**Background**
We build conveyor systems to order for regional drinks warehouses. In many high-bay stores, pallets leave on one fixed conveyor and must continue on another further along the aisle. Forklifts do this today, slowly and with damage. We need a rail guided pallet transfer cart, with its track, that takes one pallet from a station and hands it over at another. About 24 a year, each for a different site.

**Goals**
- Payload 1,000 kg; travel at 1.5 m/s; transfer at 12.5 m/min.
- At least 12 m of usable travel in a lane 20 m long.
- Line up with a station within 10 mm.
- Manual movement at 50 mm/s with a person in the lane. If the cart touches that person, it may push with no more than 200 N.
- Price aim: USD 30,000 for cart and track.

**Constraints**
- Pallets are 1,100 x 1,100 mm. Their five bottom boards, 120 mm wide with gaps of 125 mm, lie across the direction of transfer.
- Stations stand on one side of the lane. They carry pallets 630 mm above the floor and end 730 mm from the lane's centre line. Passing parts keep 30 mm away.
- Cart length along the lane: 2.0 m at most. Empty mass: 750 kg at most, for the site's lifting gear.
- Supply: 220 V, three phases, at one end of the lane; 3.1 kW connected.
- Uneven concrete floor; dry, dusty hall; 16 hours a day.
- The building provides fence and gate. The gate may open only when the cart stands. Stop functions to ISO 13849-1, PL d.
- Our shop saws, cuts and folds sheet, turns, mills, welds and paints. Regional suppliers offer castings, forgings, mouldings, extrusions, gear cutting, heat treatment and plating.

---

**Boards that lie the wrong way for rollers**

The pallet decides the deck. Its bottom boards lie across the transfer, 120 mm wide at a pitch of 245 mm. On rollers, every board needs a roller under it at all times, so the pitch must stay under 120 mm: some ten driven rollers, with each board edge bumping onto the next one. Two chains running across the cart carry all five boards continuously, so I take chains.

The strands are duplex 10B-2 chain with straight plates, 850 mm apart, sliding on polyethylene strips. With friction of 0.25, a full pallet needs 0.25 x 9,810 = 2,450 N. A 0.75 kW motor gives 4.1 N m; through 40:1 and 18 to 21 teeth that is 191 N m, or about 175 after losses. On a 21-tooth sprocket of 53.3 mm pitch radius this makes 3,300 N. The shaft turns at 37.5 rpm, which is 12.5 m/min. One cross shaft drives both strands, with its keyways in line, so the pallet stays square.

An end idler sees twice the pull of its strand: 2 x 1,650 = 3,300 N, and half as much again at peak. At hand-over half the pallet can bear on it too: √(4,950² + 4,905²) = 6,970 N. A 6204 bearing carries about 6.6 kN at rest, so the deck inverter must hold the peak to 1.3 times the rated pull. Each idler pin stands out from the web of a folded Z beam of 6.35 mm plate. At the end idlers I weld a 12.7 mm doubler behind the web. I estimate 127 to 152 MPa there, in S235; this must cover the pallet's weight too, and is still to be tested.

**Holding a line on two rails**

The rails are 900 mm apart. Flanged wheels would need side play on both rails and would rub whenever the gauge varies. I use flat wheels of 200 mm with polyurethane tyres, and two pairs of rollers that straddle the left rail only, with 0.4 mm of play on each side. The right rail may wander. The rollers sit on eccentric collars, so the play is set at assembly.

The heaviest wheel load comes at hand-over, with the pallet's middle over the end idlers, 564 mm off centre. With a cart of 640 kg, the station side carries 320 + 1,000 x 1,014/900 = 1,447 kg, or 7,100 N a wheel. The wheel runs 78 mm outside its bearing, so the 50 mm axle bends with 554 N m: 45 MPa, where C45 yields at some 300. Rolling, with the pallet centred, it sees 26 MPa, against some 100 that C45 endures under a clamped fit. The bearing takes about 7.7 kN; a UCF210 insert is rated for some 23 kN at rest.

To accelerate 1,640 kg at 0.4 m/s² takes 656 N, and rolling drag at 2% adds 320 N. A 2.2 kW motor through 12:1 gives 144 N m, about 135 after losses, so 1,350 N at the tread and 1.5 m/s. Its hollow-shaft reducer sits on the rear axle and is held by a torque arm; a foot-mounted one would need a second chain and its own alignment. The 20 N m brake makes 240 N m at the axle, or 2,400 N. An empty cart has only about 3,140 N on that axle, so the wheels may skid. The encoder therefore sits on the idle axle.

The wheels are clamped by keyless locking assemblies rated for 2,000 N m, against 120 N m of braking each. So the wheels need no keyway, whose play would fret; only the gearmotor is keyed to its axle.

**Power over sixteen metres**

A battery for 16 hours at about 0.6 kW holds 10 kWh and weighs some 100 kg, which would use up nearly all the room under 750 kg, and it needs charging. A cable chain flexes every core on every trip. I choose a finger-safe four-pole conductor bar inside the right rail; its wearing pieces are eight small shoes. It lies face up, so dust falls in and it must be cleaned.

**Stopping, for people and for the end of the track**

The laden brake gives 2,400/1,640 = 1.46 m/s², so 0.77 m from full speed, plus its delay. The final limit levers meet their strikers about 1.36 m before the buffers, and I expect them to trip some 40 mm later. I estimate that a worn brake with 0.2 s of delay needs 1.3 m, which leaves almost no margin; this is to be tested with a full load, and empty, when the wheels may skid. Longer strikers won't do: the levers of the two ends sit only 1.51 m apart in one line, so near the buffers the far one would be struck backward. The buffers must catch what a weaker brake leaves: at 0.6 m/s², over 1.32 - 0.3 = 1.02 m, that is √(1.5² - 2 x 0.6 x 1.02) = 1.01 m/s, or 68% of full speed. The buffers take 2 x 500 J; at 70% of full speed the laden cart brings 904 J.

A bumper that stops 1,640 kg from 1.5 m/s without hurting anyone would need over a metre of stroke, 0.77 m for the brake and 0.3 m for 0.2 s of delay, and the length limit forbids that. The fence does that job, and the bumper serves the creeping cart only. The safety controller cuts in at 60 mm/s. The switch opens within 3.5 mm, 0.2 s of delay adds 12 mm and the brake just over 1 mm: 17 mm of the 35 available. Two springs of 2.2 mm stainless wire, with 21.8 mm mean diameter and 11 working coils, have 70,000 x 2.2⁴/(8 x 21.8³ x 11) = 1.8 N/mm each. Fitted with 29 mm of compression, they then push with 2 x 1.8 x 46 = 166 N.

Automatic running is reset only at a box outside the fence, and one key serves either that box or the cart. The gate unlocks only with the key off at the box, 3 s after the release signal ends; the cart stands after 0.1 + 0.2 + 1.5/1.46 = 1.3 s, but with a brake of only 0.6 m/s² after 2.8 s, which leaves only 0.2 s of the 3 s. In manual, taking the pendant's enabling switch must first lock the gate, and the cart may move only while the gate's signal says that it is locked; the model doesn't do this yet. If that signal ends, 0.1 s passes before the cart notices. From 60 mm/s it then stands after 0.1 + 0.2 + 0.06/0.6 = 0.4 s, even with a brake that gives only 0.6 m/s², and the gate again waits 3 s. Each stop drops two contactors in series and the torque of both inverters.

**Plate, because there are 24 a year**

The price aim and the volume rule out patterns and dies. Most steel pieces are laser-cut, folded or sawn, and those of the chassis are welded in a jig. Bearings, gearmotors, chains and locking assemblies come from catalogues. Only pieces that run or seat something are turned or milled.

The chassis is two 152 mm channels, four box-section cross members and two 9.5 mm end plates. The deck sits between two housings over the axles, which use length that the wheels need anyway. The front one is the control cabinet. In a dusty hall, wall slots would let dirt in, so filtered air comes and goes through its floor. With 150 W of losses and 50 m³/h of free flow the air warms by about 9 K; the filters will raise that.

Motor and signal cables run in two trays 350 mm apart. The two 220 V leads ahead of the breaker have their own carrier with screwed clamps.

The track is channel ties on foot plates, shimmed and grouted on the uneven floor. The floor is drilled through the laid track. Station flags have slots that shift 13 mm either way.

**Putting it together and getting back in**

The bearing pads are open below, so each axle comes up complete with wheels and gearmotor or encoder. Bearings are bolted and dowelled first, then wheels locked, and set screws tightened last. Guide rollers, collector and track sensors follow, and then the deck's gearmotor. The deck is built on the bench and bolted down with four M12 bolts, two to each beam. Then come the drive chain with its guard, housings, guides and wired panel. Screws without a lock nut or washer get thread locker.

For service, the side covers come off with the housings shut, and a jack screw takes up a little over two chain pitches. With the side covers off, the beam ends have holes for lifting shackles.

**Check against the brief**

- Payload 1,000 kg: met by calculation for axles, their bearings and the drive. The end idlers need the limited peak, and their webs and the chassis must still be worked out; a test at 125% load follows.
- Travel 1.5 m/s and transfer 12.5 m/min: met.
- Usable travel: met, 13.2 m before a limit lever touches. The track is 18.0 m long, in a 20 m lane.
- Line-up within 10 mm: both station sensors see the flag only within 5 mm; stopping to be tested.
- Manual at 50 mm/s, push under 200 N: met only at the bumper bars, by calculation, with 166 N; spring rate and bush friction to be tested. Missed elsewhere: the housings above the bars don't sense a person who leans over, nor the wheels a foot on a rail. Safety edges on the housings' faces and ahead of the wheels must stop the cart too, and they raise the price. Once they have switched, they must give by another 12 + 1.3 = 13.3 mm and still push with less than 200 N; their force is to be tested. Their section and wiring are still to be worked out, and so is how they come off with the access covers and pass the buffers. The model that follows doesn't have them, and they hold up its release.
- Pallet height 630 mm: met above the underside of the foot plates; shims on an uneven floor add to it, to be checked at each site, and the buyer must be asked to raise the stations by as much.
- Distance to stations: met, 37 mm from the side covers' screw heads.
- Length: met, 1,759 mm over the bumper screws.
- Mass: about 640 kg, to be weighed. I budgeted 1,680 kg for cart and track; the pieces add up to some 12% more, mostly track.
- Supply: 220 V met. The rated outputs add up to 2.2 + 0.75 + 0.12 = 3.1 kW before motor losses, so the PLC never runs both motors at once; the draw with motor losses is to be measured.
- Gate: met in automatic by the timing above, to be proved on site. Missed in manual as drawn: unlocked, it could be opened while the cart creeps, so both safety controllers must be programmed to lock it before each creep and until the cart stands. The person inside has its escape release, which must then stop the cart too. PL d: to be validated.
- Dust and 16 hours a day: to be tested.
- Price: not costed. Tool-free plate work, catalogue units and guidance on one rail serve it.

The weak spots that remain: nothing on the cart protects a person at full speed, the buffers don't cover a full-speed impact, and the conductor bar stays live while someone is in the lane. Against the first, the gate unlocks only with the key turned off, and whoever goes in must carry it, so that nobody resets automatic running behind them. The handbook and a sign at the gate must say so, but nothing enforces it; the model doesn't have the sign. The gate therefore needs a lock that opens only once a personal key is drawn from it, still to be chosen. Against the second, each pair of buffers must take 1,640 x 1.5²/2 = 1,845 J, so larger ones must be found before release. Against the last, the bar needs its own lockable isolator outside the fence, locked off for cleaning; in manual it has to stay live. The gate box must be fed ahead of that switch, so that the gate's lock keeps working. The isolator's place, fixing and leads are still to be worked out; the model doesn't have it, and it too holds up the release.

design.py (build123d, millimetres) builds the pieces and their assembly, and ends with product, the parts list, where each made piece names the folder of its shop programs. Its other words: bodies: what moves as one, the first standing still; joins: how the copies of a body hold; joints: a tree, each at 0 in the pose drawn; lifts_off: kept on by its weight, or free to be pulled out; stops: copies that meet at the end of a range; couples: gears, screws, belts and cables; followers: pushed along until they touch; springs: their two ends; cables: drawn only; order: each copy with the way it comes from, and how far; show: about six seconds of the product at work; stands: false if it is held, hung or bolted down; mounted: what a wall, door or bench holds; comes_out: pulls right out; carries: the load of its use; yearly: how many are made in a year; spec: the ratings, loads, sizes and flows of such a product; drives: what moves each axis; tools: tool points with their payload. Part 1 of 5:

FILE: design.py
"""Rail guided pallet transfer cart: a four-wheel shuttle with a two-strand chain deck, on its track.

y runs along the rails and x across them, toward the stations. The front housing is the control cabinet.
The cart runs in a fenced lane. Automatic is chosen and reset only at the gate box, outside the fence, and the gate unlocks only once the cart stands; the finger-safe conductor bar stays live.
The gate box's one key, carried in to the cart's own key switch, gives manual: the cart then creeps at 50 mm/s while the pendant is held, and its safety controller watches speed and direction.
"""
import math

from build123d import *


# Sheet and plate in stock, with the inside radius of a bend
STAY_T, COVER_T, BRACKET_T, BEAM_T, PLATE_T, DOUBLER_T, PAD_T, BLOCK_T = 0.61, 1.9, 3.04, 6.35, 9.53, 12.7, 15.88, 25.4
BEND_R = {STAY_T: 2.5, COVER_T: 2, BRACKET_T: 3.5, BEAM_T: 8}
CLEAR = {3: 3.4, 4: 4.5, 5: 5.5, 6: 6.6, 8: 9, 10: 11, 12: 13.5, 16: 17.5}
PITCH = {3: 0.5, 4: 0.7, 5: 0.8, 6: 1, 8: 1.25, 10: 1.5, 12: 1.75, 14: 2, 16: 2}
PIN_HOLE, BARREL_HOLE, GLAND_D, SMALL_GLAND_D = 16.5, 18.5, 20, 12  # for M16 pins and M18 sensors; glands are M20 x 1.5, and M12 x 1.5 for a switch's lead
CLINCH = {4: (5.4, 7.9, 2), 6: (8.7, 11, 4)}  # self-clinching nuts: hole, body and its height
STANDOFF_D, STANDOFF_H = {3: 4.2, 5: 7.1}, 10
EDGE_BREAK = 0.3  # cut edges that a hand meets are tumbled, or ground back so far, before painting; they are drawn square
PLAY = 0.1  # between the fixed and the moving part of a bought unit

# Track
GAUGE = 900
RAIL_H, RAIL_HEAD, RAIL_WEB = 93.66, 50.8, 10.72  # light rail GB/T 11264, 22 kg/m; the foot is as wide as the rail is high
TIE_L, TIE_W, TIE_H, TIE_WALL = 1120, 101.6, 38.1, 4.76
FOOT_PLATE, FOOT_PLATE_X = (220, 210, BEAM_T), 510
TIE_TOP = FOOT_PLATE[2] + TIE_H
TIE_PITCH, TIE_UNDER_CART = 685, -374
TIE_YS = [TIE_UNDER_CART + k * TIE_PITCH for k in range(-6, 21)]
TRACK_L, TRACK_Y = TIE_YS[-1] - TIE_YS[0] + 200, (TIE_YS[0] + TIE_YS[-1]) / 2
RAIL_TOP = TIE_TOP + RAIL_H
ANCHOR_X, ANCHOR_H, ANCHOR_HOLE = 538, 72, 16  # the 14 drill passes, so that the anchors are set through the laid track
SLEEVE_OD, SLEEVE_WALL = 25.4, 3.5
BAR_X, BAR_W, BAR_Z, BAR_H = 360, 74, 62, 22  # conductor bar
POLE_XS, POLE_W, POLE_MOUTH, POLE_Z = (-27, -9, 9, 27), 11, 8, 77
BAR_SOCKET, BAR_GRIP = 30, 0.04  # how far feed box and end cap reach over it, and how tight they are on each side
STOP_D, STOP_TOP = 76.2, 302
BUFFER_D, BUFFER_L, BUFFER_Z, BUFFER_TAP = 80, 120, 260, (12, 24, 30)  # a pair takes the laden cart at 70% of its speed
STRIKER_X, STRIKER_BAR, STRIKER_TOP, STRIKER_LEG_W = 567, 25.4, 112, 80
STRIKER_L = 1600  # the cart needs 800 to stop, and 1300 with a worn brake and 0.2 s of delay
STATION_YS, HOME_Y = (0, 4110), 2055  # the cart is docked at the first station
FLAG_W, FLAG_L, FLAG_TOP, FLAG_FOOT = 36, 110, 110, 115
FLAG_ROUND = 8  # the last of its top curves away, out of the sensors' sure range
FLAG_ANCHOR_YS, FLAG_SHIFT = (42, 82), 13  # its slot sets the docking point, so far either way

# Gate post and gate box, at the near end of the lane
GATE_X, GATE_Y, GATE_POST_H = -1320, TIE_YS[2], 1200  # the post stands in the line of the fence, with the box on its outer side
POST_FOOT, POST_FOOT_Y = (240, 240), 30
POST_ANCHORS = [(a * 90, POST_FOOT_Y + b * 90) for a in (-1, 1) for b in (-1, 1)]
BOX_W, BOX_H, BOX_D, BOX_WALL, BOX_BOSS, BOX_Z = 260, 240, 146, 3, 9, 1080
BOX_SCREWS = [(a * 57, BOX_Z + b * 98) for a in (-1, 1) for b in (-1, 1)]
LID_SCREWS = [(a * (BOX_W / 2 - 8), BOX_Z + b * (BOX_H / 2 - 8)) for a in (-1, 1) for b in (-1, 1)]
GATE_BUTTON_XS, GATE_BUTTON_Y, GATE_DIN_Z = {"Antenna": -95, "Reset button": -25, "Key switch": 22, "Stop button": 90}, -75, BOX_Z - 15
GATE_DEVICES = {"Gate modem": (30, 100, 80, [-90]), "Gate controller": (45, 100, 120, [-40]), "Gate supply": (23, 90, 100, [0]), "Gate breaker": (36, 84, 76, [35]),
                "Gate terminals": (20, 60, 62, [70]), "Earth terminal": (18, 44, 24, [101])}
GATE_GLANDS = {GLAND_D: (70, -47), SMALL_GLAND_D: (-40, -47)}  # for the supply, and for the gate switch
GATE_SWITCH, GATE_SWITCH_AT, GATE_SWITCH_SCREW = (36, 25, 120), (-55, 770), 52
RELEASE_D, RELEASE_L = 20, 65  # the switch's escape release, pushed from inside the lane, through the post
POST_CLAMP_X, POST_CLAMP_ZS = 35, (800, 460, 120)

# Chassis
FRAME_W, FRAME_L, FRAME_H, FRAME_TOP = 1300, 1590, 203, 425
END_Y = FRAME_L / 2
INSIDE_Y = END_Y - PLATE_T
FRAME_BOTTOM = FRAME_TOP - FRAME_H
CORNER_CUT = (30, 50)  # on the station side only
SIDE_H, SIDE_W, SIDE_WALL = 152.4, 76.2, 6.35
SIDE_X, SIDE_BOTTOM = FRAME_W / 2 - SIDE_W, FRAME_TOP - SIDE_H
TUBE_H, TUBE_W, TUBE_WALL, TUBE_R = 101.6, 50.8, 4.76, 9.5
CROSS_Y, LOW_CROSS_YS = 485, (-370, -50)
CROSS_IN, CROSS_OUT, LOW_TOP = CROSS_Y - TUBE_W / 2, CROSS_Y + TUBE_W / 2, SIDE_BOTTOM + TUBE_W
FLOOR_W, FLOOR_D = 1360, 225
FLOOR_TOP = FRAME_TOP + BEAM_T
JACK_PAD, JACK_PAD_XS = (57, 31.75, 19.05), (-535, -405)
TRAY_W, TRAY_H, TRAY_YS, TRAY_XS = 90, 35, (-500, 200), (-290, 60)  # signal tray, power tray
TIE_SLOT, TIE_SLOT_X, TIE_SLOT_YS, TIE_BAND = (8, 2.4), 35, (-470, -280, 160), (4.8, 1.2, 15)  # the band's width, its thickness, and how high it stands in the tray
TRIM_L, TRIM_WALL = 10, 1  # on both mouths of each tray
MAINS_X, CARRIER_W, CARRIER_Y, CARRIER_TOP = 280, 50, -475, 380  # the two 220 V leads have a way of their own, 60 and more from axles and gearmotors
CARRIER_Z, CLAMP_YS = SIDE_BOTTOM - BEAM_T, (-450, -290, -160, 40, 230, 415)
CLAMP_SIZE, CLAMP_WAY, CLAMP_AXIS, MAINS_D = (36, 30, 29), 10, 13.5, 11  # twin clamps, DIN 3015-3
SIGNAL_CLAMP_X, REAR_LEAD_D, COAX_D = -215, 10, 6  # under the rear cross member
HANGER_TOP = 400

# Running gear
WHEELBASE, WHEEL_D, WHEEL_W = 1300, 200, 64
TYRE_GIVE = 0.4  # under the laden cart
AXLE_Y, AXLE_Z = WHEELBASE / 2, RAIL_TOP + WHEEL_D / 2 - TYRE_GIVE
RIM_D, RIM_PRESS, RIM_LIP_D, RIM_LIP_W, TYRE_W, BAND_D = 160, 0.2, 168, 4, 60, 172
SHIM = (24, 13, 2)  # between axle and wheel cap, chosen so that the cap just touches the wheel
AXLE_BORE, AXLE_D, AXLE_L = 50, 49.98, GAUGE + WHEEL_W - 2 * SHIM[2]
# A locking assembly wedges each wheel on its axle, at 200 MPa: it holds 2000 N m against the brake's 120, and the wheel's load eases the seat by only 3 MPa
LOCK_D, LOCK_Z, LOCK_L, LOCK_RING_L, LOCK_FLANGE_L, LOCK_TAPER = 80, 13, 42, 26, 12, (52, 56)
LOCK_TIGHT, LOCK_SLIT, LOCK_PCD, LOCK_COUNT = 0.04, 2, 66, 8  # it is drawn as tightened
LOCK_SCREWS = [(LOCK_PCD / 2 * math.cos(a), LOCK_PCD / 2 * math.sin(a)) for k in range(LOCK_COUNT) for a in [(k + 0.5) * math.tau / LOCK_COUNT]]
WHEEL_WEB, WEB_BORE = LOCK_Z - 1, 50.5  # behind the locking assembly; it meets the spacer, and clears the axle
AXLE_KEY, DECK_KEY, MOTOR_KEY = (14, 9, 5.5), (14, 9, 5.5), (8, 7, 4)  # DIN 6885: width, height, depth in the shaft
LEAD_IN = 0.4  # on the ends of the deck shaft
GEAR_KEY_L, SPROCKET_KEY_L = 125, 40
END_TAP = (12, 28, 35)  # thread, its depth and the drill's, in the ends of axles and beam spacers
PAD_X, PAD_BOTTOM, PAD_SLOT = 394, 158, 66
UCF_SIDE, UCF_BOLTS, UCF_HOLE, UCF_T, UCF_RING = 143, 111, 16, 16, (62, 3, 54.6)  # UCF210, for M14; the inner ring's diameter, start and end
DOWEL_D, DOWEL_L, DOWELS = 6, 30, ((-30, 62), (30, 62))  # reamed through housing and pad once the axles lie level and square
SPACER_OD, SPACER_ID, SPACER_L = 60.325, 50.8, GAUGE / 2 - WHEEL_W / 2 - PAD_X + UCF_RING[1]
GEAR_X, GEAR_HALF, GEAR_PCD, MOTOR_DROP = -100, 90, 108, 18  # travel gearmotor
TORQUE_Y, TORQUE_Z, TORQUE_BUSH_D, TORQUE_BUSH_L = 555, 385, 25, 28
ARM_X = GEAR_X - GEAR_HALF - PLATE_T / 2
ENCODER_X, ENCODER_D, ENCODER_L, ENCODER_SCREWS = -225, 100, 40, ((-18, 38), (18, 38))
STAY_W, STAY_FOOT, STAY_PAD_W, STAY_SCREW_Y = 84, 70, 20, 34
STAY_X, STAY_TOP = ENCODER_X - STAY_FOOT + STAY_PAD_W / 2, FRAME_TOP - PLATE_T
ROLLER_D, ROLLER_W, ROLLER_COLLAR, ROLLER_Y, ROLLER_Z = 62, 29, 28, 503, 147  # cam follower KRE 62
ROLLER_PLAY = 0.4  # on each side of the rail, set by the eccentric collars
ROLLER_OFF = (RAIL_HEAD + ROLLER_D) / 2 + ROLLER_PLAY
GUIDE_BLOCK_W, GUIDE_BLOCK_D, ROLLER_LEAD_IN = 180, 76.2, 1

# Chain deck
CHAIN_PITCH, CHAIN_ROLLER, CHAIN_PLATE_H = 15.875, 10.16, 14.7  # ISO 606, 10B-2, straight plates
CHAIN_ROWS, CHAIN_INNER, CHAIN_W, CHAIN_PIN_L = 16.59, 9.65, 32.8, 36
CHAIN_TOP, STRAND_Y = 630, 425
TEETH, MOTOR_TEETH, TOOTH_W = 21, 18, 9
TEETH_W = CHAIN_ROWS + TOOTH_W
SEAT_R, SEAT_ANGLE, FLANK_R, TOOTH_RISE = 5.2, 68, 28, 3.4  # ISO 606 tooth gap
RELIEF_W, RELIEF_R = 2, CHAIN_PITCH  # ISO 606 side relief
RELIEF_H = math.sqrt(RELIEF_W * (2 * RELIEF_R - RELIEF_W))
HUB_D, MOTOR_HUB_D, HUB_L, IDLER_HUB_D, IDLER_HUB_L = 72, 60, 20, 70, 8
END_IDLER_X = 564
WRAP_X, TAKE_UP_X, WRAP_Z = -118, 156, 532  # a new chain of 174 links lies taut
TAKE_UP_SLOT = (112, 180)  # it takes up a little over two pitches of wear
SHAFT_Z, SHAFT_D, SHAFT_BORE, SHAFT_L, SHAFT_HOLE = 490, 44.45, 44.475, 1064, 54  # 1 3/4 inch bright shafting
UCFL_BOLTS, UCFL_HOLE, UCFL_T, UCFL_RING = 148, 19, 16, (58, 3, 52.2)  # UCFL209-28, for M16
IDLER_BEARING = (20, 47, 14)  # 6204
IDLER_SEAT, PIN_SEAT = 46.98, 19.99  # N7 for the ring that turns, g6 for the one that stands
IDLER_SHOULDER_D, BORE_CLIP, PIN_CLIP = 41, (49.5, 2, 1.75), (19, 1.3, 1.2)  # DIN 472 and 471: groove, its width, ring
PIN_HEX, PIN_HEX_L, PIN_SHOULDER_D, PIN_NOSE, PIN_TAIL, PIN_RUN_OUT = 34.925, 12, 26, 12, 52, 7
PIN_SOCKET = (8, 9, 13)  # for a hexagon key: its flats, its depth and the drill's
WEB_OFF = 28  # from the middle of a strand to the web of its beam
WEB_Y = STRAND_Y + WEB_OFF
WEB_OUT = WEB_Y + BEAM_T
STRIP_L, STRIP_W, STRIP_T, STRIP_LIP, STRIP_GROOVE = 1000, 50, 12, 4, 37
STRIP_SCREW_XS = (-440, -220, 0, 220, 440)
STRIP_SINK_D, STRIP_WEAR = 14.5, 4  # the chain wears so deep before it comes near the screws' heads
BEAM_TOP = CHAIN_TOP - CHAIN_PLATE_H - STRIP_T
BEAM_L, BEAM_FLANGE, BEAM_FOOT = 1280, 75, 66
WEB_TOP = BEAM_TOP - BEAM_T - BEND_R[BEAM_T] - 1  # at the end idlers, where the flange is cut away
DOUBLER_X, DOUBLER_Z, DOUBLER_CUT = 448, 447, (27, 58)  # its inner edge, its lower edge, and the corner that clears a guide bracket
LIFT_HOLE, LIFT_AT = 20, (664, 566)  # for a shackle
BEAM_BOLT_X, BEAM_BOLT_Y = 612, 493
TIE_ROD_D, TIE_ROD_X, TIE_ROD_Z = 31.75, 470, 470  # beam spacers
LUG_X, LUG_SIZE, LUG_AXIS, JACK_L = 206, (28, 30), 14, 110
SLIDE_SIZE = (40, 19.05, 38.1)
PRIMARY_Y, DECK_MOTOR_X, DECK_MOTOR_Y, DECK_MOTOR_H = -320, -287, -283, 120
DECK_MOTOR_FEET, DECK_MOTOR_FOOT_T, OUTPUT_D = [(x, y) for x in (-70, 70) for y in (25, 135)], 12, 28
BASE_TOP = LOW_TOP + PLATE_T
DECK_MOTOR_Z = BASE_TOP + DECK_MOTOR_H
GUARD_XS, GUARD_Y, GUARD_H, GUARD_D, GUARD_FOOT = (-365, 80), -350, 232, 58, 26
GUARD_SCREW_XS, GUARD_SCREW_Y = (-330, -120, 55), -366
GUIDE_Y, GUIDE_H, GUIDE_L, GUIDE_FLARE = 575, 55, 1270, (60, 16)
GUIDE_HOLE_XS, GUIDE_HOLE_Z = (350, 545), 31
SHELF_YS, SHELF_TOP = (451, 598), 615
GUIDE_SCREW_XS, GUIDE_SCREW_Y = (-440, 0, 440), 550
DECK_PLATE_L, DECK_PLATE_W, DECK_PLATE_X = 600, 796, 302
DECK_SCREW_XS, DECK_SCREW_Y = (70, 450), 388
POST_X, POST_Y, EYE_Z, EYE_SCREW, EYE_T = 440, 591, 733, 14, 10
# The overhang eyes look 35 degrees outward, past the housings' ends at 675: the beam meets the line of the guide at x = 675, and a pallet's side at 692, or at 709 if it lies against the rear guide.
# Set to 110, they see a pallet that has left the chains, or waits at a station, while its end is within 700 of the middle. One still on the cart clears a position eye when it ends at 660
OVERHANG_X, OVERHANG_Z, OVERHANG_PROUD, OVERHANG_ANGLE = 650, 668, 8, 35
BOSS_D, BOSS_L, BOSS_SLOT = 28.575, 22, 24.5

# Housings and covers
HOOD_W, HOOD_D, HOOD_H, HOOD_TOP_D, CREASE_H = 1350, 185, 309, 90, 99
WALL_Y = END_Y - HOOD_D
SLOPE = math.atan2(HOOD_D - HOOD_TOP_D, HOOD_H - CREASE_H)
HOOD_INSIDE = HOOD_W / 2 - BRACKET_T
LIP_L, HOOD_FOOT = 11, 32
COVER_W, COVER_BOTTOM, COVER_RETURN = 1290, 33, 18
WINDOW_W, SILL_H, BAND_L = 1272, 42, 66  # the opening behind the cover
SEAM, GASKET_W, GASKET_T, GASKET_FITTED = 2, 10, 3, 2  # the gasket stands out round the cover as a dark seam
COVER_OUT = GASKET_FITTED + COVER_T
STOP_WASHER = (11, 6.4, GASKET_FITTED)
COVER_SCREWS = ((-615, 18), (-45, 55), (615, 18))  # across, and down the slope
TONGUE_XS = (-560, -190, 190, 560)
HOOD_SCREWS = [(x, y) for y, xs in ((-18, (-500, 0, 500)), (HOOD_D - 19, (-440, 0, 440))) for x in xs]
BUTTON_Y, BUTTON_HOLE = 45, 22.5  # IEC 60947-5-1 mounting holes
BUTTON_XS = {"Stop button": -240, "Pendant socket": -180, "Isolator": 290, "Key switch": 360, "Flashing buzzer": 460, "Antenna": 520}  # on top of the rear housing
PENDANT_X, PENDANT_HEAD, GRIP_D, GRIP_L, COIL_WIRE, COIL_TURNS = 130, (100, 52, 56), 36, 100, 7, 24  # it lies in two clips between socket and isolator
PENDANT_BUTTON_XS, PENDANT_AXIS, PENDANT_TAIL = {"Stop button": 26, "Jog switch": 74}, PENDANT_HEAD[2] / 2, -GRIP_L - COIL_WIRE * COIL_TURNS - 10
CLIP_XS, CLIP_W, CLIP_T = (PENDANT_X - 15, PENDANT_X - 226), 16, 0.7
FRONT_STOP_X, FRONT_STOP_Z = -650, 710  # a second stop button, behind the front housing's corner on the free side
LABEL, LABEL_AT = (152, 52, 0.3), (520, 62)
SIDE_COVER_X, SIDE_COVER_H, SIDE_COVER_TOP, SIDE_COVER_END, SIDE_COVER_Z = 690, 188, 50, 70, 432
NIP_COVER = (84, 448)  # over the strands and between them the top flange is wider, and keeps fingers from the chains
SIDE_COVER_Y = WALL_Y - 1
SIDE_SCREW_Y, SIDE_SCREW_ZS, SIDE_TAP = WEB_OUT + DOUBLER_T / 2, (470, 535), (6, 12, 16)

# Bumpers: their stroke serves the creeping cart, and at full speed the fence keeps the lane clear.
# A switch is off after 3.5. At 60 mm/s, the most that the safety controller allows, 0.2 s of delay take 12 and the brake 1.3: 17 of the 35, with 165 N on the springs.
BUMPER_L, BUMPER_H, BUMPER_PROUD, BUMPER_STROKE, BUMPER_Z, BUMPER_ROD_X = 1280, 110, 80, 35, 363, 500
BUMPER_Y = END_Y + BUMPER_PROUD
APRON_OUT, APRON_GAP, APRON_BOTTOM = 42, 2, 386  # with the bumper's top flange, which slides under it, it makes the ledge below the housing
APRON_TIP = BUMPER_Z + BUMPER_H / 2 + APRON_GAP + COVER_T
APRON_SCREW_XS, APRON_SCREW_Z = (-540, -180, 180, 540), 398
BUSH_BORE, BUSH_HOLE, BUSH_D, BUSH_RELIEF, BUSH_L, BUSH_FLANGE_D, BUSH_FLANGE_T = 16, 25, 25.08, 0.4, 100, 34, 4  # so long that a push on the bar's edge doesn't jam the rods
ROD_D, ROD_L, ROD_TAP = 15.875, BUMPER_PROUD + BUSH_L, (8, 18, 23)
SPIGOT_D, SPIGOT_L, SPIGOT_HOLE = 11, 3.6, 11.6  # the bar rocks on them when one end is struck
COLLAR_D, COLLAR_Y = 60, END_Y - BUSH_L
SPRING_OD, SPRING_WIRE, SPRING_COILS, SPRING_FREE = 24, 2.2, 11, 102
SPRING_L = BUMPER_PROUD - BRACKET_T - BUSH_FLANGE_T

# Switches and collector
BARREL_L, BARREL_NUT_T = 65, 4  # M18 x 1 and M12 x 1 sensors
BUMPER_SWITCH_D, BUMPER_SWITCH_OFF, BUMPER_SWITCH_GAP = 12, 24, 2.5  # it faces the collar, which draws straight away from it: surely on to 3.2, surely off from 6
BUMPER_SWITCH_X, BUMPER_SWITCH_Y, SWITCH_TAB_Y = BUMPER_ROD_X - BUMPER_SWITCH_OFF, COLLAR_Y + BUMPER_SWITCH_GAP, 715
LIMIT_X, LIMIT_SIDE, LIMIT_PAD_Z, LEVER_Z, LEVER_L = 590, 40, 205, 188, 98
LIMIT_SCREWS = ((-13, 220), (13, 254))
LIMIT_Y, LEVER_X = INSIDE_Y - PLATE_T - LIMIT_SIDE / 2, TIE_L / 2 + BEAM_T / 2
STATION_X, HOME_X, SENSOR_SHELF_Z, SENSOR_Z = -315, -262, 160, FLAG_TOP + 8
STATION_SENSORS = ((STATION_X, 338), (STATION_X, 430), (HOME_X, 385))  # the first two see a flag together within 5 of the station
COLLECTOR_Y, COLLECTOR_Z, COLLECTOR_SCREW, SHOE_Y, SHOE_H = -275, 170, 22, 130, 21
PIVOT_Y, PIVOT_DROP, PIVOT_D, COLLECTOR_ARM_W, COLLECTOR_SWING = 42, 22, 8, 10, 7  # the shoes follow 10 up or down

# Control cabinet
PANEL_W, PANEL_H, PANEL_Z = 1040, 188, 566
PANEL_Y = -(WALL_Y + STANDOFF_H + COVER_T)
PANEL_SCREWS = [(x, z) for x in (-500, -180, 180, 500) for z in (482, 650)]
DIN_Z, DIN_RAILS = 545, {"Control rail": (-209, 222), "Power rail": (282, 336)}  # EN 60715, 35 x 7.5: middle, length
DIN_SCREW_XS = [x + s * (length / 2 - 15) for x, length in DIN_RAILS.values() for s in (-1, 1)]
GATE_RAIL_SCREW_XS = [x - DIN_RAILS["Control rail"][0] for x in DIN_SCREW_XS[:2]]
DEVICES = {  # width, height, depth, and the place of each copy
    "Power supply": (40, 125, 120, [420]),
    "Terminal block": (50, 60, 55, [350]),
    "Breaker": (54, 84, 76, [283]),
    "Contactor": (45, 78, 92, [213, 148]),
    "Safety controller": (68, 100, 120, [-133]),
    "Radio modem": (30, 100, 80, [-183]),
    "PLC": (120, 90, 82, [-259]),
}
INVERTER_Z, INVERTER_SCREW_Z, INVERTERS = 537, 58, {"Travel inverter": (50, 108, 136), "Deck inverter": (-58, 68, 133)}
INVERTER_SCREWS = [(x + s * (w / 2 - 7), INVERTER_Z + s * INVERTER_SCREW_Z) for x, w, _ in INVERTERS.values() for s in (-1, 1)]
BOARD_X, BOARD_W, BOARD_H, BOARD_T, BOARD_R = -420, 190, 124, 1.6, 3
BOARD_HOLES = [*[(u, v) for u in (-89, -30, 30, 89) for v in (-57, 57)], (-89, 0), (-30, 0), (89, 0)]
SOCKET_ROW, D_SUB_SCREWS = 46, 47.04  # socket REAR is a D-sub of 25 ways, IEC 60807, with two locking screws
SOCKETS = {
    **{name: (-72 + 24 * k, SOCKET_ROW) for k, name in enumerate(("OVER_L", "EYE_L", "EYE_R", "OVER_R", "BUMP_R", "LIMIT", "SUPPLY"))},
    **{name: (-72 + 18 * k, -SOCKET_ROW) for k, name in enumerate(("BUMP_L", "STATION_A", "STATION_B", "HOME"))},
    "REAR": (20, -SOCKET_ROW), "BRAKE_1": (57, -SOCKET_ROW), "BRAKE_2": (72, -SOCKET_ROW), "PLC": (77, 5), "SAFETY": (-42, -14), "STOP": (-72, 12), "CONTACTORS": (5, -26),
}
FRONT_GLANDS = {"supply": (350, -660), "travel": (30, -700), "resistor": (78, -700), "deck": (-58, -700), "brakes": (-14, -720), "encoder": (-205, -650), "rear": (-315, -740), "stations": (-360, -700),
                "limit": (540, -700), "antenna": (-174, -667)}
REAR_GLANDS = {"supply": (272, 655), "return": (308, 655), "rear": (-250, 670), "antenna": (-232, 715), "limit": (540, 700)}
BUMPER_GLANDS = {(s, e): (s * 446, e * 740) for e in (-1, 1) for s in (-1, 1)}  # by side and end
EARTH_AT, GROMMET_X, GROMMET_Z, GROMMET_HOLE = (470, -650), 470, 722, 10
EYELET_L, EYELET_T = 20, 1
STRAP_AT, STRAP_Z, TRACK_EARTH_X = (150, 750), 495, 260  # earth straps of the access covers and the track
FAN_AT, FAN_SIDE, FAN_H, FAN_BORE, FAN_PITCH = (200, -720), 80, 25, 76, 71.5
OUTLET_AT, OUTLET_H = (-228, -722), 12  # the air comes and goes through the floor, where nothing drips in
FAN_SCREWS, OUTLET_SCREWS = ([(x + a * FAN_PITCH / 2, y + b * FAN_PITCH / 2) for a in (-1, 1) for b in (-1, 1)] for x, y in (FAN_AT, OUTLET_AT))
RING_XS, RING_Z, REAR_RING_XS, REAR_RING_Z = (-290, -60, 130, 380), 692, (-120, 130, 420), 535
RESISTOR_AT, RESISTOR_L, RESISTOR_PAD = (260, LOW_CROSS_YS[1]), 200, (250, 40)  # on the chassis, in open air
JUNCTION_AT, JUNCTION_L, JUNCTION_H, EAR = (-380, 670), 140, 55, 12
RESISTOR_SCREWS, JUNCTION_SCREWS = ([(x + s * (length / 2 + EAR), y) for s in (-1, 1)] for (x, y), length in ((RESISTOR_AT, RESISTOR_L), (JUNCTION_AT, JUNCTION_L)))
RESISTOR_Z = LOW_TOP + PLATE_T

# The load, on its way to the station
PALLET, PALLET_X, PALLET_BOARD, STRINGER_W, STRINGER_H = 1100, 230, 22, 45, 90
CARTON, LAYERS = (353, 211, 121), 8
PALLET_H = 2 * PALLET_BOARD + STRINGER_H

PX, NX, PY, NY, PZ, NZ = (1, 0, 0), (-1, 0, 0), (0, 1, 0), (0, -1, 0), (0, 0, 1), (0, 0, -1)
SIDES = (-1, 1)
UP = (Align.CENTER, Align.CENTER, Align.MIN)


# Features that many pieces share

def at(x, y, z, up=PZ, across=None):
    """A place whose z axis points along up."""
    return Plane((x, y, z), x_dir=across or (PY if abs(up[0]) > 0.9 else PX), z_dir=up).location


def block(x0, x1, y0, y1, z0, z1, mode=Mode.ADD):
    with Locations(((x0 + x1) / 2, (y0 + y1) / 2, (z0 + z1) / 2)):
        Box(abs(x1 - x0), abs(y1 - y0), abs(z1 - z0), mode=mode)


def rounds(d, length, way, *spots, mode=Mode.ADD):
    with Locations(*[at(*spot, way) for spot in spots]):
        Cylinder(d / 2, length, align=UP, mode=mode)


def holes(d, depth, way, *spots):
    rounds(d, depth, way, *spots, mode=Mode.SUBTRACT)


def blind_thread(d, depth, drilled, way, spot):
    core = d - PITCH[d]
    with Locations(at(*spot, way)):
        Cylinder(d / 2, depth, align=UP, mode=Mode.SUBTRACT)
        Cylinder(core / 2, drilled, align=UP, mode=Mode.SUBTRACT)
        with Locations((0, 0, drilled)):
            Cone(core / 2, 0, 0.3 * core, align=UP, mode=Mode.SUBTRACT)


def outline(plane, points, radius=0):
    with BuildSketch(plane) as sketch:
        Polygon(*points, align=None)
        if radius:
            fillet(sketch.vertices(), radius)
    return sketch.sketch


def slot(plane, length, width, *spots, rotation=0):
    with BuildSketch(plane) as sketch:
        with Locations(*spots):
            SlotOverall(length, width, rotation=rotation)
    return sketch.sketch


def hexagon(flats, z=0):
    with BuildSketch(Plane.XY.offset(z)) as sketch:
        RegularPolygon(flats / 2, 6, major_radius=False)
    return sketch.sketch


def bent(plane, t, *points, radius=None):
    """The section of bent sheet: the points follow one face, and the metal lies to their left."""
    near, radius = [Vector(p) for p in points], radius or BEND_R[t]
    ways = [(b - a).normalized() for a, b in zip(near, near[1:])]
    left = [Vector(-w.Y, w.X) for w in ways]
    far = [p + (m + n) * (t / (1 + m.dot(n))) for p, m, n in zip(near, [left[0], *left], [*left, left[-1]])]
    with BuildSketch(plane) as sketch:
        Polygon(*near, *far[::-1], align=None)
        for k in range(1, len(near) - 1):
            inner, outer = (far[k], near[k]) if ways[k - 1].cross(ways[k]).Z > 0 else (near[k], far[k])
            fillet(sketch.vertices().sort_by_distance(inner)[0], radius)
            fillet(sketch.vertices().sort_by_distance(outer)[0], radius + t)
    return sketch.sketch


def lathe_profile(*points):
    """Half a section, as (diameter, z), to be revolved about z."""
    return outline(Plane.XZ, [(d / 2, z) for d, z in points])


def tube_section(plane, w, h):
    with BuildSketch(plane) as sketch:
        RectangleRounded(w, h, TUBE_R)
        RectangleRounded(w - 2 * TUBE_WALL, h - 2 * TUBE_WALL, TUBE_R - TUBE_WALL, mode=Mode.SUBTRACT)
    return sketch.sketch


def led_in_bore(d, z0, z1):
    revolve(lathe_profile((0, z0), (d + 2, z0), (d, z0 + 1), (d, z1 - 1), (d + 2, z1), (0, z1)), Axis.Z, mode=Mode.SUBTRACT)


def key_floor(shaft_d, key):
    return shaft_d / 2 - key[2]


def key_roof(bore, key):
    return key_floor(bore, key) + key[1] + 0.3


def shaft_keyway(shaft_d, key, length, *zs):
    """Keyways on the +x side of a shaft that lies along z."""
    seats = slot(Plane.YZ.offset(key_floor(shaft_d, key)), length, key[0], *[(0, z) for z in zs], rotation=90)
    extrude(seats, key[1], mode=Mode.SUBTRACT)


def hub_keyway(bore, key, z0, z1):
    block(0, key_roof(bore, key), -key[0] / 2, key[0] / 2, z0, z1, Mode.SUBTRACT)


# Track

def make_tie():  # a channel, laid with its back up
    with BuildPart() as tie:
        block(-TIE_L / 2, TIE_L / 2, -TIE_W / 2, TIE_W / 2, 0, TIE_H)
        block(-TIE_L / 2, TIE_L / 2, TIE_WALL - TIE_W / 2, TIE_W / 2 - TIE_WALL, TIE_WALL, TIE_H, Mode.SUBTRACT)
        holes(ANCHOR_HOLE, TIE_WALL, PZ, *[(s * ANCHOR_X, 0, 0) for s in SIDES])
        holes(4, TIE_WALL, PZ, (BAR_X, 0, 0))
    return tie.part


def make_foot_plate():  # takes the wheel loads from the tie's flanges to the floor; shims and grout under it level the track
    with BuildPart() as plate:
        Box(*FOOT_PLATE, align=UP)
        holes(ANCHOR_HOLE, FOOT_PLATE[2], PZ, (ANCHOR_X - FOOT_PLATE_X, 0, 0))
    return plate.part


def make_anchor_sleeve():  # carries the pull of the anchor's nut from the tie's back to the foot plate
    return ring(SLEEVE_OD, SLEEVE_OD - 2 * SLEEVE_WALL, TIE_H - TIE_WALL)


def make_stop_post():  # stands on the head of a rail
    with BuildPart() as post:
        Box(RAIL_HEAD, STOP_D, STOP_TOP - RAIL_TOP, align=UP)
        blind_thread(*BUFFER_TAP, PY, (0, -STOP_D / 2, BUFFER_Z - RAIL_TOP))
    return post.part


def make_limit_striker():  # holds the lever of a final limit switch over while the cart brakes
    shape = [(0, 0), (0, STRIKER_BAR), (STRIKER_BAR - STRIKER_L, STRIKER_BAR), (-STRIKER_L, 0)]
    with BuildPart() as striker:
        extrude(outline(Plane.YZ, shape), STRIKER_BAR / 2, both=True)
    return striker.part


def make_striker_leg():  # stands on a foot plate, against the tie's end
    with BuildPart() as leg:
        block(-BEAM_T / 2, BEAM_T / 2, -STRIKER_LEG_W / 2, STRIKER_LEG_W / 2, FOOT_PLATE[2], STRIKER_TOP - STRIKER_BAR)
    return leg.part


def make_flag():  # marks a station or home for the inductive sensors, and is anchored to the floor where that lies
    t, (near, far) = BEAM_T, FLAG_ANCHOR_YS
    with BuildPart() as flag:
        extrude(bent(Plane.YZ, t, (-FLAG_L, FLAG_TOP - t), (-t, FLAG_TOP - t), (-t, 0), (FLAG_FOOT, 0)), FLAG_W / 2, both=True)
        extrude(slot(Plane.XY, far - near + 2 * FLAG_SHIFT + CLEAR[12], CLEAR[12], (0, (near + far) / 2), rotation=90), t, mode=Mode.SUBTRACT)
    return flag.part


def make_post_foot():  # its anchors are set first, to a template
    with BuildPart() as foot:
        with BuildSketch():
            with Locations((0, POST_FOOT_Y)):
                RectangleRounded(*POST_FOOT, 10)
        extrude(amount=PLATE_T)
        holes(CLEAR[12], PLATE_T, PZ, *[(x, y, 0) for x, y in POST_ANCHORS])
    return foot.part


GATE_SWITCH_SCREWS = [(GATE_SWITCH_AT[0], GATE_SWITCH_AT[1] + s * GATE_SWITCH_SCREW) for s in SIDES]


def make_gate_post():  # the lane's gate shuts against it; its back faces out of the lane
    with BuildPart() as post:
        block(-SIDE_H / 2, SIDE_H / 2, 0, SIDE_W, PLATE_T, GATE_POST_H)
        block(SIDE_WALL - SIDE_H / 2, SIDE_H / 2 - SIDE_WALL, SIDE_WALL, SIDE_W, PLATE_T, GATE_POST_H, Mode.SUBTRACT)
        for d, spots in ((4, GATE_SWITCH_SCREWS), (5, BOX_SCREWS), (6, [(POST_CLAMP_X, z) for z in POST_CLAMP_ZS])):
            holes(d, SIDE_WALL, PY, *[(x, 0, z) for x, z in spots])
        holes(BUTTON_HOLE, SIDE_WALL, PY, (GATE_SWITCH_AT[0], 0, GATE_SWITCH_AT[1]))
    return post.part


# Chassis

def make_side_member():
    with BuildPart() as member:
        block(0, SIDE_W, -INSIDE_Y, INSIDE_Y, -SIDE_H / 2, SIDE_H / 2)
        block(SIDE_WALL, SIDE_W, -INSIDE_Y, INSIDE_Y, SIDE_WALL - SIDE_H / 2, SIDE_H / 2 - SIDE_WALL, Mode.SUBTRACT)
        holes(CLEAR[12], SIDE_WALL, NZ, *[(BEAM_BOLT_X - SIDE_X, s * BEAM_BOLT_Y, SIDE_H / 2) for s in SIDES])
    return member.part


def make_cross_member():
    with BuildPart() as member:
        extrude(tube_section(Plane.YZ, TUBE_W, TUBE_H), SIDE_X, both=True)
    return member.part


def make_end_plate():
    half, (cut_x, cut_z) = FRAME_W / 2, CORNER_CUT
    with BuildPart() as plate:
        extrude(outline(Plane.XZ, [(-half, 0), (half - cut_x, 0), (half, cut_z), (half, FRAME_H), (-half, FRAME_H)]), PLATE_T / 2, both=True)
        holes(BUSH_HOLE, PLATE_T, PY, *[(s * BUMPER_ROD_X, -PLATE_T / 2, BUMPER_Z - FRAME_BOTTOM) for s in SIDES])
        holes(5, PLATE_T, PY, *[(x, -PLATE_T / 2, APRON_SCREW_Z - FRAME_BOTTOM) for x in APRON_SCREW_XS])
    return plate.part


def make_bearing_pad():  # open below, so that an axle is lifted in complete
    back, front, foot = CROSS_OUT - AXLE_Y, INSIDE_Y - AXLE_Y, AXLE_Z - PAD_BOTTOM
    top, heel, toe = FRAME_TOP - AXLE_Z, FRAME_TOP - TUBE_H - AXLE_Z, FRAME_BOTTOM + 6 - AXLE_Z
    shape = [(back, top), (back, heel), (-foot, -foot), (foot, -foot), (foot + 20, toe), (front, toe), (front, top)]
    with BuildPart() as pad:
        extrude(outline(Plane.YZ, shape), PAD_T / 2, both=True)
        extrude(slot(Plane.YZ, 2 * foot + PAD_SLOT, PAD_SLOT, (0, -foot), rotation=90), PAD_T, both=True, mode=Mode.SUBTRACT)
        holes(14, PAD_T, PX, *[(-PAD_T / 2, a * UCF_BOLTS / 2, b * UCF_BOLTS / 2) for a in SIDES for b in SIDES])
        holes(DOWEL_D, PAD_T, PX, *[(-PAD_T / 2, y, z) for y, z in DOWELS])
    return pad.part


def housing_floor(end, openings):
    """The plate under a housing; openings holds the holes of that end, by size, in the cart's x and y."""
    hood = [(x, end * (WALL_Y + y)) for x, y in HOOD_SCREWS]
    with BuildPart() as floor:
        with BuildSketch():
            RectangleRounded(FLOOR_W, FLOOR_D, 3)
        extrude(amount=BEAM_T)
        for d, spots in [(6, [*hood, [end * v for v in STRAP_AT]]), *openings.items()]:
            holes(d, BEAM_T, PZ, *[(x, y - end * (END_Y - FLOOR_D / 2), 0) for x, y in spots])
    return floor.part


def make_front_floor():
    return housing_floor(-1, {GLAND_D: FRONT_GLANDS.values(), SMALL_GLAND_D: [BUMPER_GLANDS[s, -1] for s in SIDES], 6: [EARTH_AT], FAN_BORE: [FAN_AT, OUTLET_AT], 4: [*FAN_SCREWS, *OUTLET_SCREWS]})


def make_rear_floor():
    return housing_floor(1, {GLAND_D: REAR_GLANDS.values(), SMALL_GLAND_D: [BUMPER_GLANDS[s, 1] for s in SIDES], 5: JUNCTION_SCREWS})


def make_guide_hanger():
    half, height = GUIDE_BLOCK_W / 2, HANGER_TOP - ROLLER_Z
    with BuildPart() as hanger:
        extrude(outline(Plane.XZ, [(-half, 0), (half, 0), (half, 50), (half - 25, height), (25 - half, height), (-half, 50)], 3), PLATE_T)
    return hanger.part


def make_guide_block():  # takes the eccentric collars of two guide rollers
    with BuildPart() as plate:
        block(-GUIDE_BLOCK_W / 2, GUIDE_BLOCK_W / 2, 0, GUIDE_BLOCK_D, 0, BLOCK_T)
        holes(ROLLER_COLLAR, BLOCK_T, PZ, *[(s * ROLLER_OFF, ROLLER_Y - CROSS_IN, 0) for s in SIDES])
        chamfer(plate.edges().filter_by(GeomType.CIRCLE).group_by(Axis.Z)[0], ROLLER_LEAD_IN)
    return plate.part


def make_jack_pad():
    with BuildPart() as pad:
        Box(*JACK_PAD, align=(Align.CENTER, Align.MAX, Align.MAX))
    return pad.part


def make_torque_lug():
    with BuildPart() as lug:
        with BuildSketch(Plane.YZ):
            Circle(25)
            Rectangle(TORQUE_Y - CROSS_OUT, 50, align=(Align.MAX, Align.CENTER))
            Circle(CLEAR[12] / 2, mode=Mode.SUBTRACT)
        extrude(amount=PLATE_T / 2, both=True)
    return lug.part


def make_limit_pad():
    with BuildPart() as pad:
        block(-LIMIT_SIDE / 2, LIMIT_SIDE / 2, -PLATE_T / 2, PLATE_T / 2, 0, SIDE_BOTTOM - LIMIT_PAD_Z - 6)
        holes(5, PLATE_T, PY, *[(x, -PLATE_T / 2, z - LIMIT_PAD_Z) for x, z in LIMIT_SCREWS])
    return pad.part


def make_stay_pad():  # under the front floor
    with BuildPart() as pad:
        Box(STAY_PAD_W, STAY_W, PLATE_T, align=UP)
        holes(4, PLATE_T, PZ, *[(0, s * STAY_SCREW_Y, 0) for s in SIDES])
    return pad.part


def make_resistor_pad():  # leads the braking resistor's heat into a cross member
    with BuildPart() as pad:
        Box(*RESISTOR_PAD, PLATE_T, align=UP)
        holes(5, PLATE_T, PZ, *[(x - RESISTOR_AT[0], 0, 0) for x, _ in RESISTOR_SCREWS])
    return pad.part


def make_motor_base():  # slotted, to tension the primary chain; its tail carries the guard
    y0, y1, tail = LOW_CROSS_YS[0] - 25 - DECK_MOTOR_Y, LOW_CROSS_YS[1] - 10 - DECK_MOTOR_Y, GUARD_XS[1] - DECK_MOTOR_X
    with BuildPart() as base:
        extrude(outline(Plane.XY, [(-110, y0), (tail, y0), (tail, y0 + 55), (110, y0 + 55), (110, y1), (-110, y1)], 6), PLATE_T)
        extrude(slot(Plane.XY, 35, CLEAR[10], *DECK_MOTOR_FEET), PLATE_T, mode=Mode.SUBTRACT)
        holes(6, PLATE_T, PZ, *[(x - DECK_MOTOR_X, GUARD_SCREW_Y - DECK_MOTOR_Y, 0) for x in GUARD_SCREW_XS])
    return base.part


def make_cable_tray():
    half = TRAY_W / 2
    with BuildPart() as tray:
        extrude(bent(Plane.XZ, COVER_T, (-half, 0), (-half, -TRAY_H), (half, -TRAY_H), (half, 0)), (TRAY_YS[1] - TRAY_YS[0]) / 2, both=True)
        tie_slots = [(s * TIE_SLOT_X, y - sum(TRAY_YS) / 2) for y in TIE_SLOT_YS for s in SIDES]
        extrude(slot(Plane.XY.offset(-TRAY_H), *TIE_SLOT, *tie_slots, rotation=90), COVER_T, mode=Mode.SUBTRACT)
    return tray.part


def make_mains_carrier():  # under the low cross members and up to the rear one; its clamps hold both 220 V leads 8 clear of it
    with BuildPart() as carrier:
        extrude(bent(Plane.YZ, BEAM_T, (CARRIER_Y, 0), (CROSS_IN, 0), (CROSS_IN, CARRIER_TOP - CARRIER_Z)), CARRIER_W / 2, both=True)
        holes(6, BEAM_T, PZ, *[(0, y, 0) for y in CLAMP_YS])
    return carrier.part


def make_clamp_pad():  # takes the clamp of the rear housing's signal leads
    with BuildPart() as pad:
        Box(CARRIER_W, CLAMP_SIZE[1], PLATE_T, align=UP)
        holes(6, PLATE_T, PZ, (0, 0, 0))
    return pad.part


def make_switch_tab():  # holds a bumper switch beside the bush, which lies toward +x
    top, near = FRAME_TOP - BUMPER_Z, BUMPER_SWITCH_OFF - BUSH_HOLE / 2 - 1
    with BuildPart() as tab:
        extrude(outline(Plane.XZ, [(-14, -14), (near, -14), (near, top), (-22, top)], 1.5), BRACKET_T / 2, both=True)
        holes(BUMPER_SWITCH_D + 0.5, BRACKET_T, PY, (0, -BRACKET_T / 2, 0))
    return tab.part


def make_collector_hanger():
    root = LOW_CROSS_YS[0] + TUBE_H / 2 - COLLECTOR_Y
    with BuildPart() as hanger:
        extrude(bent(Plane.YZ, BEAM_T, (root, LOW_TOP - 14 - COLLECTOR_Z), (root, 0), (32, 0)), 40, both=True)
        extrude(slot(Plane.XY, 14, CLEAR[6], *[(s * COLLECTOR_SCREW, 0) for s in SIDES]), BEAM_T, mode=Mode.SUBTRACT)
    return hanger.part


def make_sensor_hanger():
    with BuildPart() as hanger:
        extrude(bent(Plane.YZ, BEAM_T, (-145, 0), (0, 0), (0, HANGER_TOP - SENSOR_SHELF_Z)), 55, both=True)
        holes(BARREL_HOLE, BEAM_T, PZ, *[(x - TRAY_XS[0], y - CROSS_IN, 0) for x, y in STATION_SENSORS])
    return hanger.part


# Running gear

def make_axle():  # both axles alike; the keyway serves on the driven one
    half = AXLE_L / 2
    with BuildPart() as axle:
        Cylinder(AXLE_D / 2, AXLE_L)  # too long for the lathe, so the lead-ins are in the bores that go on it
        shaft_keyway(AXLE_D, AXLE_KEY, GEAR_KEY_L, GEAR_X)
        blind_thread(*END_TAP, NZ, (0, 0, half))
        blind_thread(*END_TAP, PZ, (0, 0, -half))
    return axle.part


def make_wheel():  # the rim takes a press-on tyre of 160 bore, which stops on the lip, and the hub a locking assembly 50 x 80
    w = WHEEL_W
    section = lathe_profile((WEB_BORE + 2, 0), (RIM_LIP_D, 0), (RIM_LIP_D, RIM_LIP_W), (RIM_D + RIM_PRESS, RIM_LIP_W), (RIM_D + RIM_PRESS, w - 1),
                            (RIM_D + RIM_PRESS - 2, w), (LOCK_D + 2, w), (LOCK_D, w - 1), (LOCK_D, WHEEL_WEB), (WEB_BORE, WHEEL_WEB), (WEB_BORE, 1))
    with BuildPart() as wheel:
        revolve(section, Axis.Z)
    return wheel.part


def ring(outside, inside, length):
    with BuildPart() as part:
        Cylinder(outside / 2, length, align=UP)
        holes(inside, length, PZ, (0, 0, 0))
    return part.part


def make_wheel_spacer():
    return ring(SPACER_OD, SPACER_ID, SPACER_L)


def make_wheel_cap():  # covers the locking assembly, and keeps the tyre against its lip
    return ring(RIM_LIP_D, CLEAR[12], PLATE_T)


GEAR_BOLTS = [(a * GEAR_PCD / math.sqrt(8), b * GEAR_PCD / math.sqrt(8)) for a in SIDES for b in SIDES]


def hull(plane, a, ra, b, rb):
    """Two circles and the straight flanks between them."""
    a, b = Vector(a), Vector(b)
    way, open_by = math.atan2((b - a).Y, (b - a).X), math.acos((ra - rb) / (b - a).length)
    left, right = (Vector(math.cos(way + s * open_by), math.sin(way + s * open_by)) for s in (1, -1))
    with BuildSketch(plane) as sketch:
        Polygon(a + right * ra, b + right * rb, b + left * rb, a + left * ra, align=None)
        for centre, r in ((a, ra), (b, rb)):
            with Locations(centre):
                Circle(r)
    return sketch.sketch


def make_torque_arm():
    eye = (TORQUE_Y - AXLE_Y, TORQUE_Z - AXLE_Z)
    with BuildPart() as arm:
        extrude(hull(Plane.YZ, (0, 0), 72, eye, 28), PLATE_T / 2, both=True)
        holes(76, PLATE_T, PX, (-PLATE_T / 2, 0, 0))
        holes(TORQUE_BUSH_D, PLATE_T, PX, (-PLATE_T / 2, *eye))
        holes(CLEAR[10], PLATE_T, PX, *[(-PLATE_T / 2, y, z) for y, z in GEAR_BOLTS])
    return arm.part

def make_encoder_stay():  # spring strip: it keeps the encoder from turning, and its two legs bend with the axle's bow, run-out and end play
    top = STAY_TOP - AXLE_Z
    with BuildPart() as stay:
        extrude(bent(Plane.XZ, STAY_T, (0, 29), (0, top), (-STAY_FOOT, top)), STAY_W / 2, both=True)
        holes(CLEAR[4], STAY_T, NX, *[(0, y, z) for y, z in ENCODER_SCREWS])
        holes(CLEAR[4], STAY_T, NZ, *[(STAY_X - ENCODER_X, s * STAY_SCREW_Y, top) for s in SIDES])
    return stay.part


# Chain deck

def pitch_r(teeth):
    return CHAIN_PITCH / 2 / math.sin(math.pi / teeth)


END_IDLER_Z = CHAIN_TOP - CHAIN_PLATE_H / 2 - pitch_r(TEETH)
# The sprockets that a chain meets, anticlockwise from its drive: x, z, teeth, and -1 where it bends backward
STRAND = [(0, SHAFT_Z, TEETH, 1), (TAKE_UP_X, WRAP_Z, TEETH, -1), (END_IDLER_X, END_IDLER_Z, TEETH, 1), (-END_IDLER_X, END_IDLER_Z, TEETH, 1), (WRAP_X, WRAP_Z, TEETH, -1)]
PRIMARY = [(0, SHAFT_Z, TEETH, 1), (DECK_MOTOR_X, DECK_MOTOR_Z, MOTOR_TEETH, 1)]


def tip_d(teeth):
    return round(2 * (pitch_r(teeth) + TOOTH_RISE), 1)


def groove_d(teeth):  # ISO 606: the straight plates pass
    return round(CHAIN_PITCH / math.tan(math.pi / teeth) - 1.04 * CHAIN_PLATE_H - 0.8, 1)


def gap_flank(teeth, angle, tool_r=0):
    """A point of the gap on +x, so many degrees up its flank, or the centre of a cutter that touches there."""
    seat, on = math.radians(SEAT_ANGLE), math.radians(SEAT_ANGLE - angle)
    return (pitch_r(teeth) - (SEAT_R + FLANK_R) * math.cos(seat) + (FLANK_R + tool_r) * math.cos(on), (SEAT_R + FLANK_R) * math.sin(seat) - (FLANK_R + tool_r) * math.sin(on))


def tooth_gaps(teeth):
    with BuildSketch() as gap:
        with BuildLine():
            root, middle, tip = (gap_flank(teeth, angle) for angle in (0, 7, 14))
            below = [(x, -y) for x, y in (root, middle, tip)]
            ThreePointArc(below[0], (pitch_r(teeth) - SEAT_R, 0), root)
            ThreePointArc(root, middle, tip)
            Polyline(tip, (tip[0] + 3, 0), below[2])
            ThreePointArc(*below)
        make_face()
    with BuildSketch() as gaps:
        with PolarLocations(0, teeth):
            add(gap.sketch)
    return gaps.sketch


def two_rows(teeth, hub_d, hub_l, *bore):
    """Half the section of a duplex sprocket's blank; bore is its inside, as (diameter, z), from the end of the hub to the flat face."""
    half, inner, hub = TEETH_W / 2, TEETH_W / 2 - TOOTH_W, hub_d / 2
    tip, groove = tip_d(teeth) / 2, groove_d(teeth) / 2
    root = tip - RELIEF_H
    with BuildSketch(Plane.XZ) as section:
        with BuildLine():
            for low, high in ((-half, -inner), (inner, half)):
                TangentArc((root, low), (tip, low + RELIEF_W), tangent=(1, 0))
                Line((tip, low + RELIEF_W), (tip, high - RELIEF_W))
                TangentArc((root, high), (tip, high - RELIEF_W), tangent=(1, 0))
            Polyline((root, -inner), (groove, -inner), (groove, inner), (root, inner))
            Polyline((root, half), (hub, half), (hub, half + hub_l - 1), (hub - 1, half + hub_l), *[(d / 2, z) for d, z in bore], (root, -half))
        make_face()
    return section.sketch


def make_idler_sprocket():  # one 6204 bearing between a shoulder and a circlip
    seat, (groove, groove_w, _) = IDLER_SEAT, BORE_CLIP
    end, half = TEETH_W / 2 + IDLER_HUB_L, IDLER_BEARING[2] / 2
    bore = [(seat + 2, end), (seat, end - 1), (seat, half + groove_w), (groove, half + groove_w), (groove, half), (seat, half),
            (seat, -half), (IDLER_SHOULDER_D, -half), (IDLER_SHOULDER_D, -TEETH_W / 2)]
    with BuildPart() as sprocket:
        revolve(two_rows(TEETH, IDLER_HUB_D, IDLER_HUB_L, *bore), Axis.Z)
        extrude(tooth_gaps(TEETH), TEETH_W / 2, both=True, mode=Mode.SUBTRACT)
    return sprocket.part


SET_SCREW_Z = (TEETH_W + HUB_L) / 2


def keyed_sprocket(teeth, hub_d, bore, key):
    start, end = -TEETH_W / 2, TEETH_W / 2 + HUB_L
    with BuildPart() as sprocket:
        revolve(two_rows(teeth, hub_d, HUB_L, (bore + 2, end), (bore, end - 1), (bore, start + 1), (bore + 2, start)), Axis.Z)
        extrude(tooth_gaps(teeth), TEETH_W / 2, both=True, mode=Mode.SUBTRACT)
        hub_keyway(bore, key, start, end)
        holes(6, hub_d / 2, PX, (0, 0, SET_SCREW_Z))
    return sprocket.part


def make_drive_sprocket():
    return keyed_sprocket(TEETH, HUB_D, SHAFT_BORE, DECK_KEY)


def make_motor_sprocket():
    return keyed_sprocket(MOTOR_TEETH, MOTOR_HUB_D, OUTPUT_D, MOTOR_KEY)


def make_idler_pin():  # z = 0 lies on the web of the beam; a key in its tail holds it while the nut is tightened, both from outside
    seat, width, (groove, groove_w, _) = PIN_SEAT, IDLER_BEARING[2], PIN_CLIP
    near, far, end = WEB_OFF - width / 2, WEB_OFF + width / 2, WEB_OFF + PIN_NOSE
    section = lathe_profile((0, -PIN_TAIL), (13, -PIN_TAIL), (16, 1.5 - PIN_TAIL), (16, 0), (PIN_SHOULDER_D, 0), (PIN_SHOULDER_D, near), (seat, near), (seat, far),
                            (groove, far), (groove, far + groove_w), (seat, far + groove_w), (seat, end - 1), (seat - 2, end), (0, end))
    with BuildPart() as pin:
        revolve(section, Axis.Z)
        extrude(hexagon(PIN_HEX), PIN_HEX_L)
        flats, depth, drilled = PIN_SOCKET
        revolve(lathe_profile((0, -PIN_TAIL), (flats, -PIN_TAIL), (flats, drilled - PIN_TAIL), (0, drilled + 0.3 * flats - PIN_TAIL)), Axis.Z, mode=Mode.SUBTRACT)
        extrude(hexagon(flats, -PIN_TAIL), depth, mode=Mode.SUBTRACT)
    return pin.part


DECK_KEY_YS = (HUB_L / 2 - STRAND_Y, STRAND_Y - HUB_L / 2, PRIMARY_Y + HUB_L / 2)


def make_deck_shaft():  # the keyways lie in one line, so that both strands run in step
    with BuildPart() as shaft:
        Cylinder(SHAFT_D / 2, SHAFT_L)
        chamfer(shaft.edges().filter_by(GeomType.CIRCLE), LEAD_IN)
        shaft_keyway(SHAFT_D, DECK_KEY, SPROCKET_KEY_L, *DECK_KEY_YS)
    return shaft.part
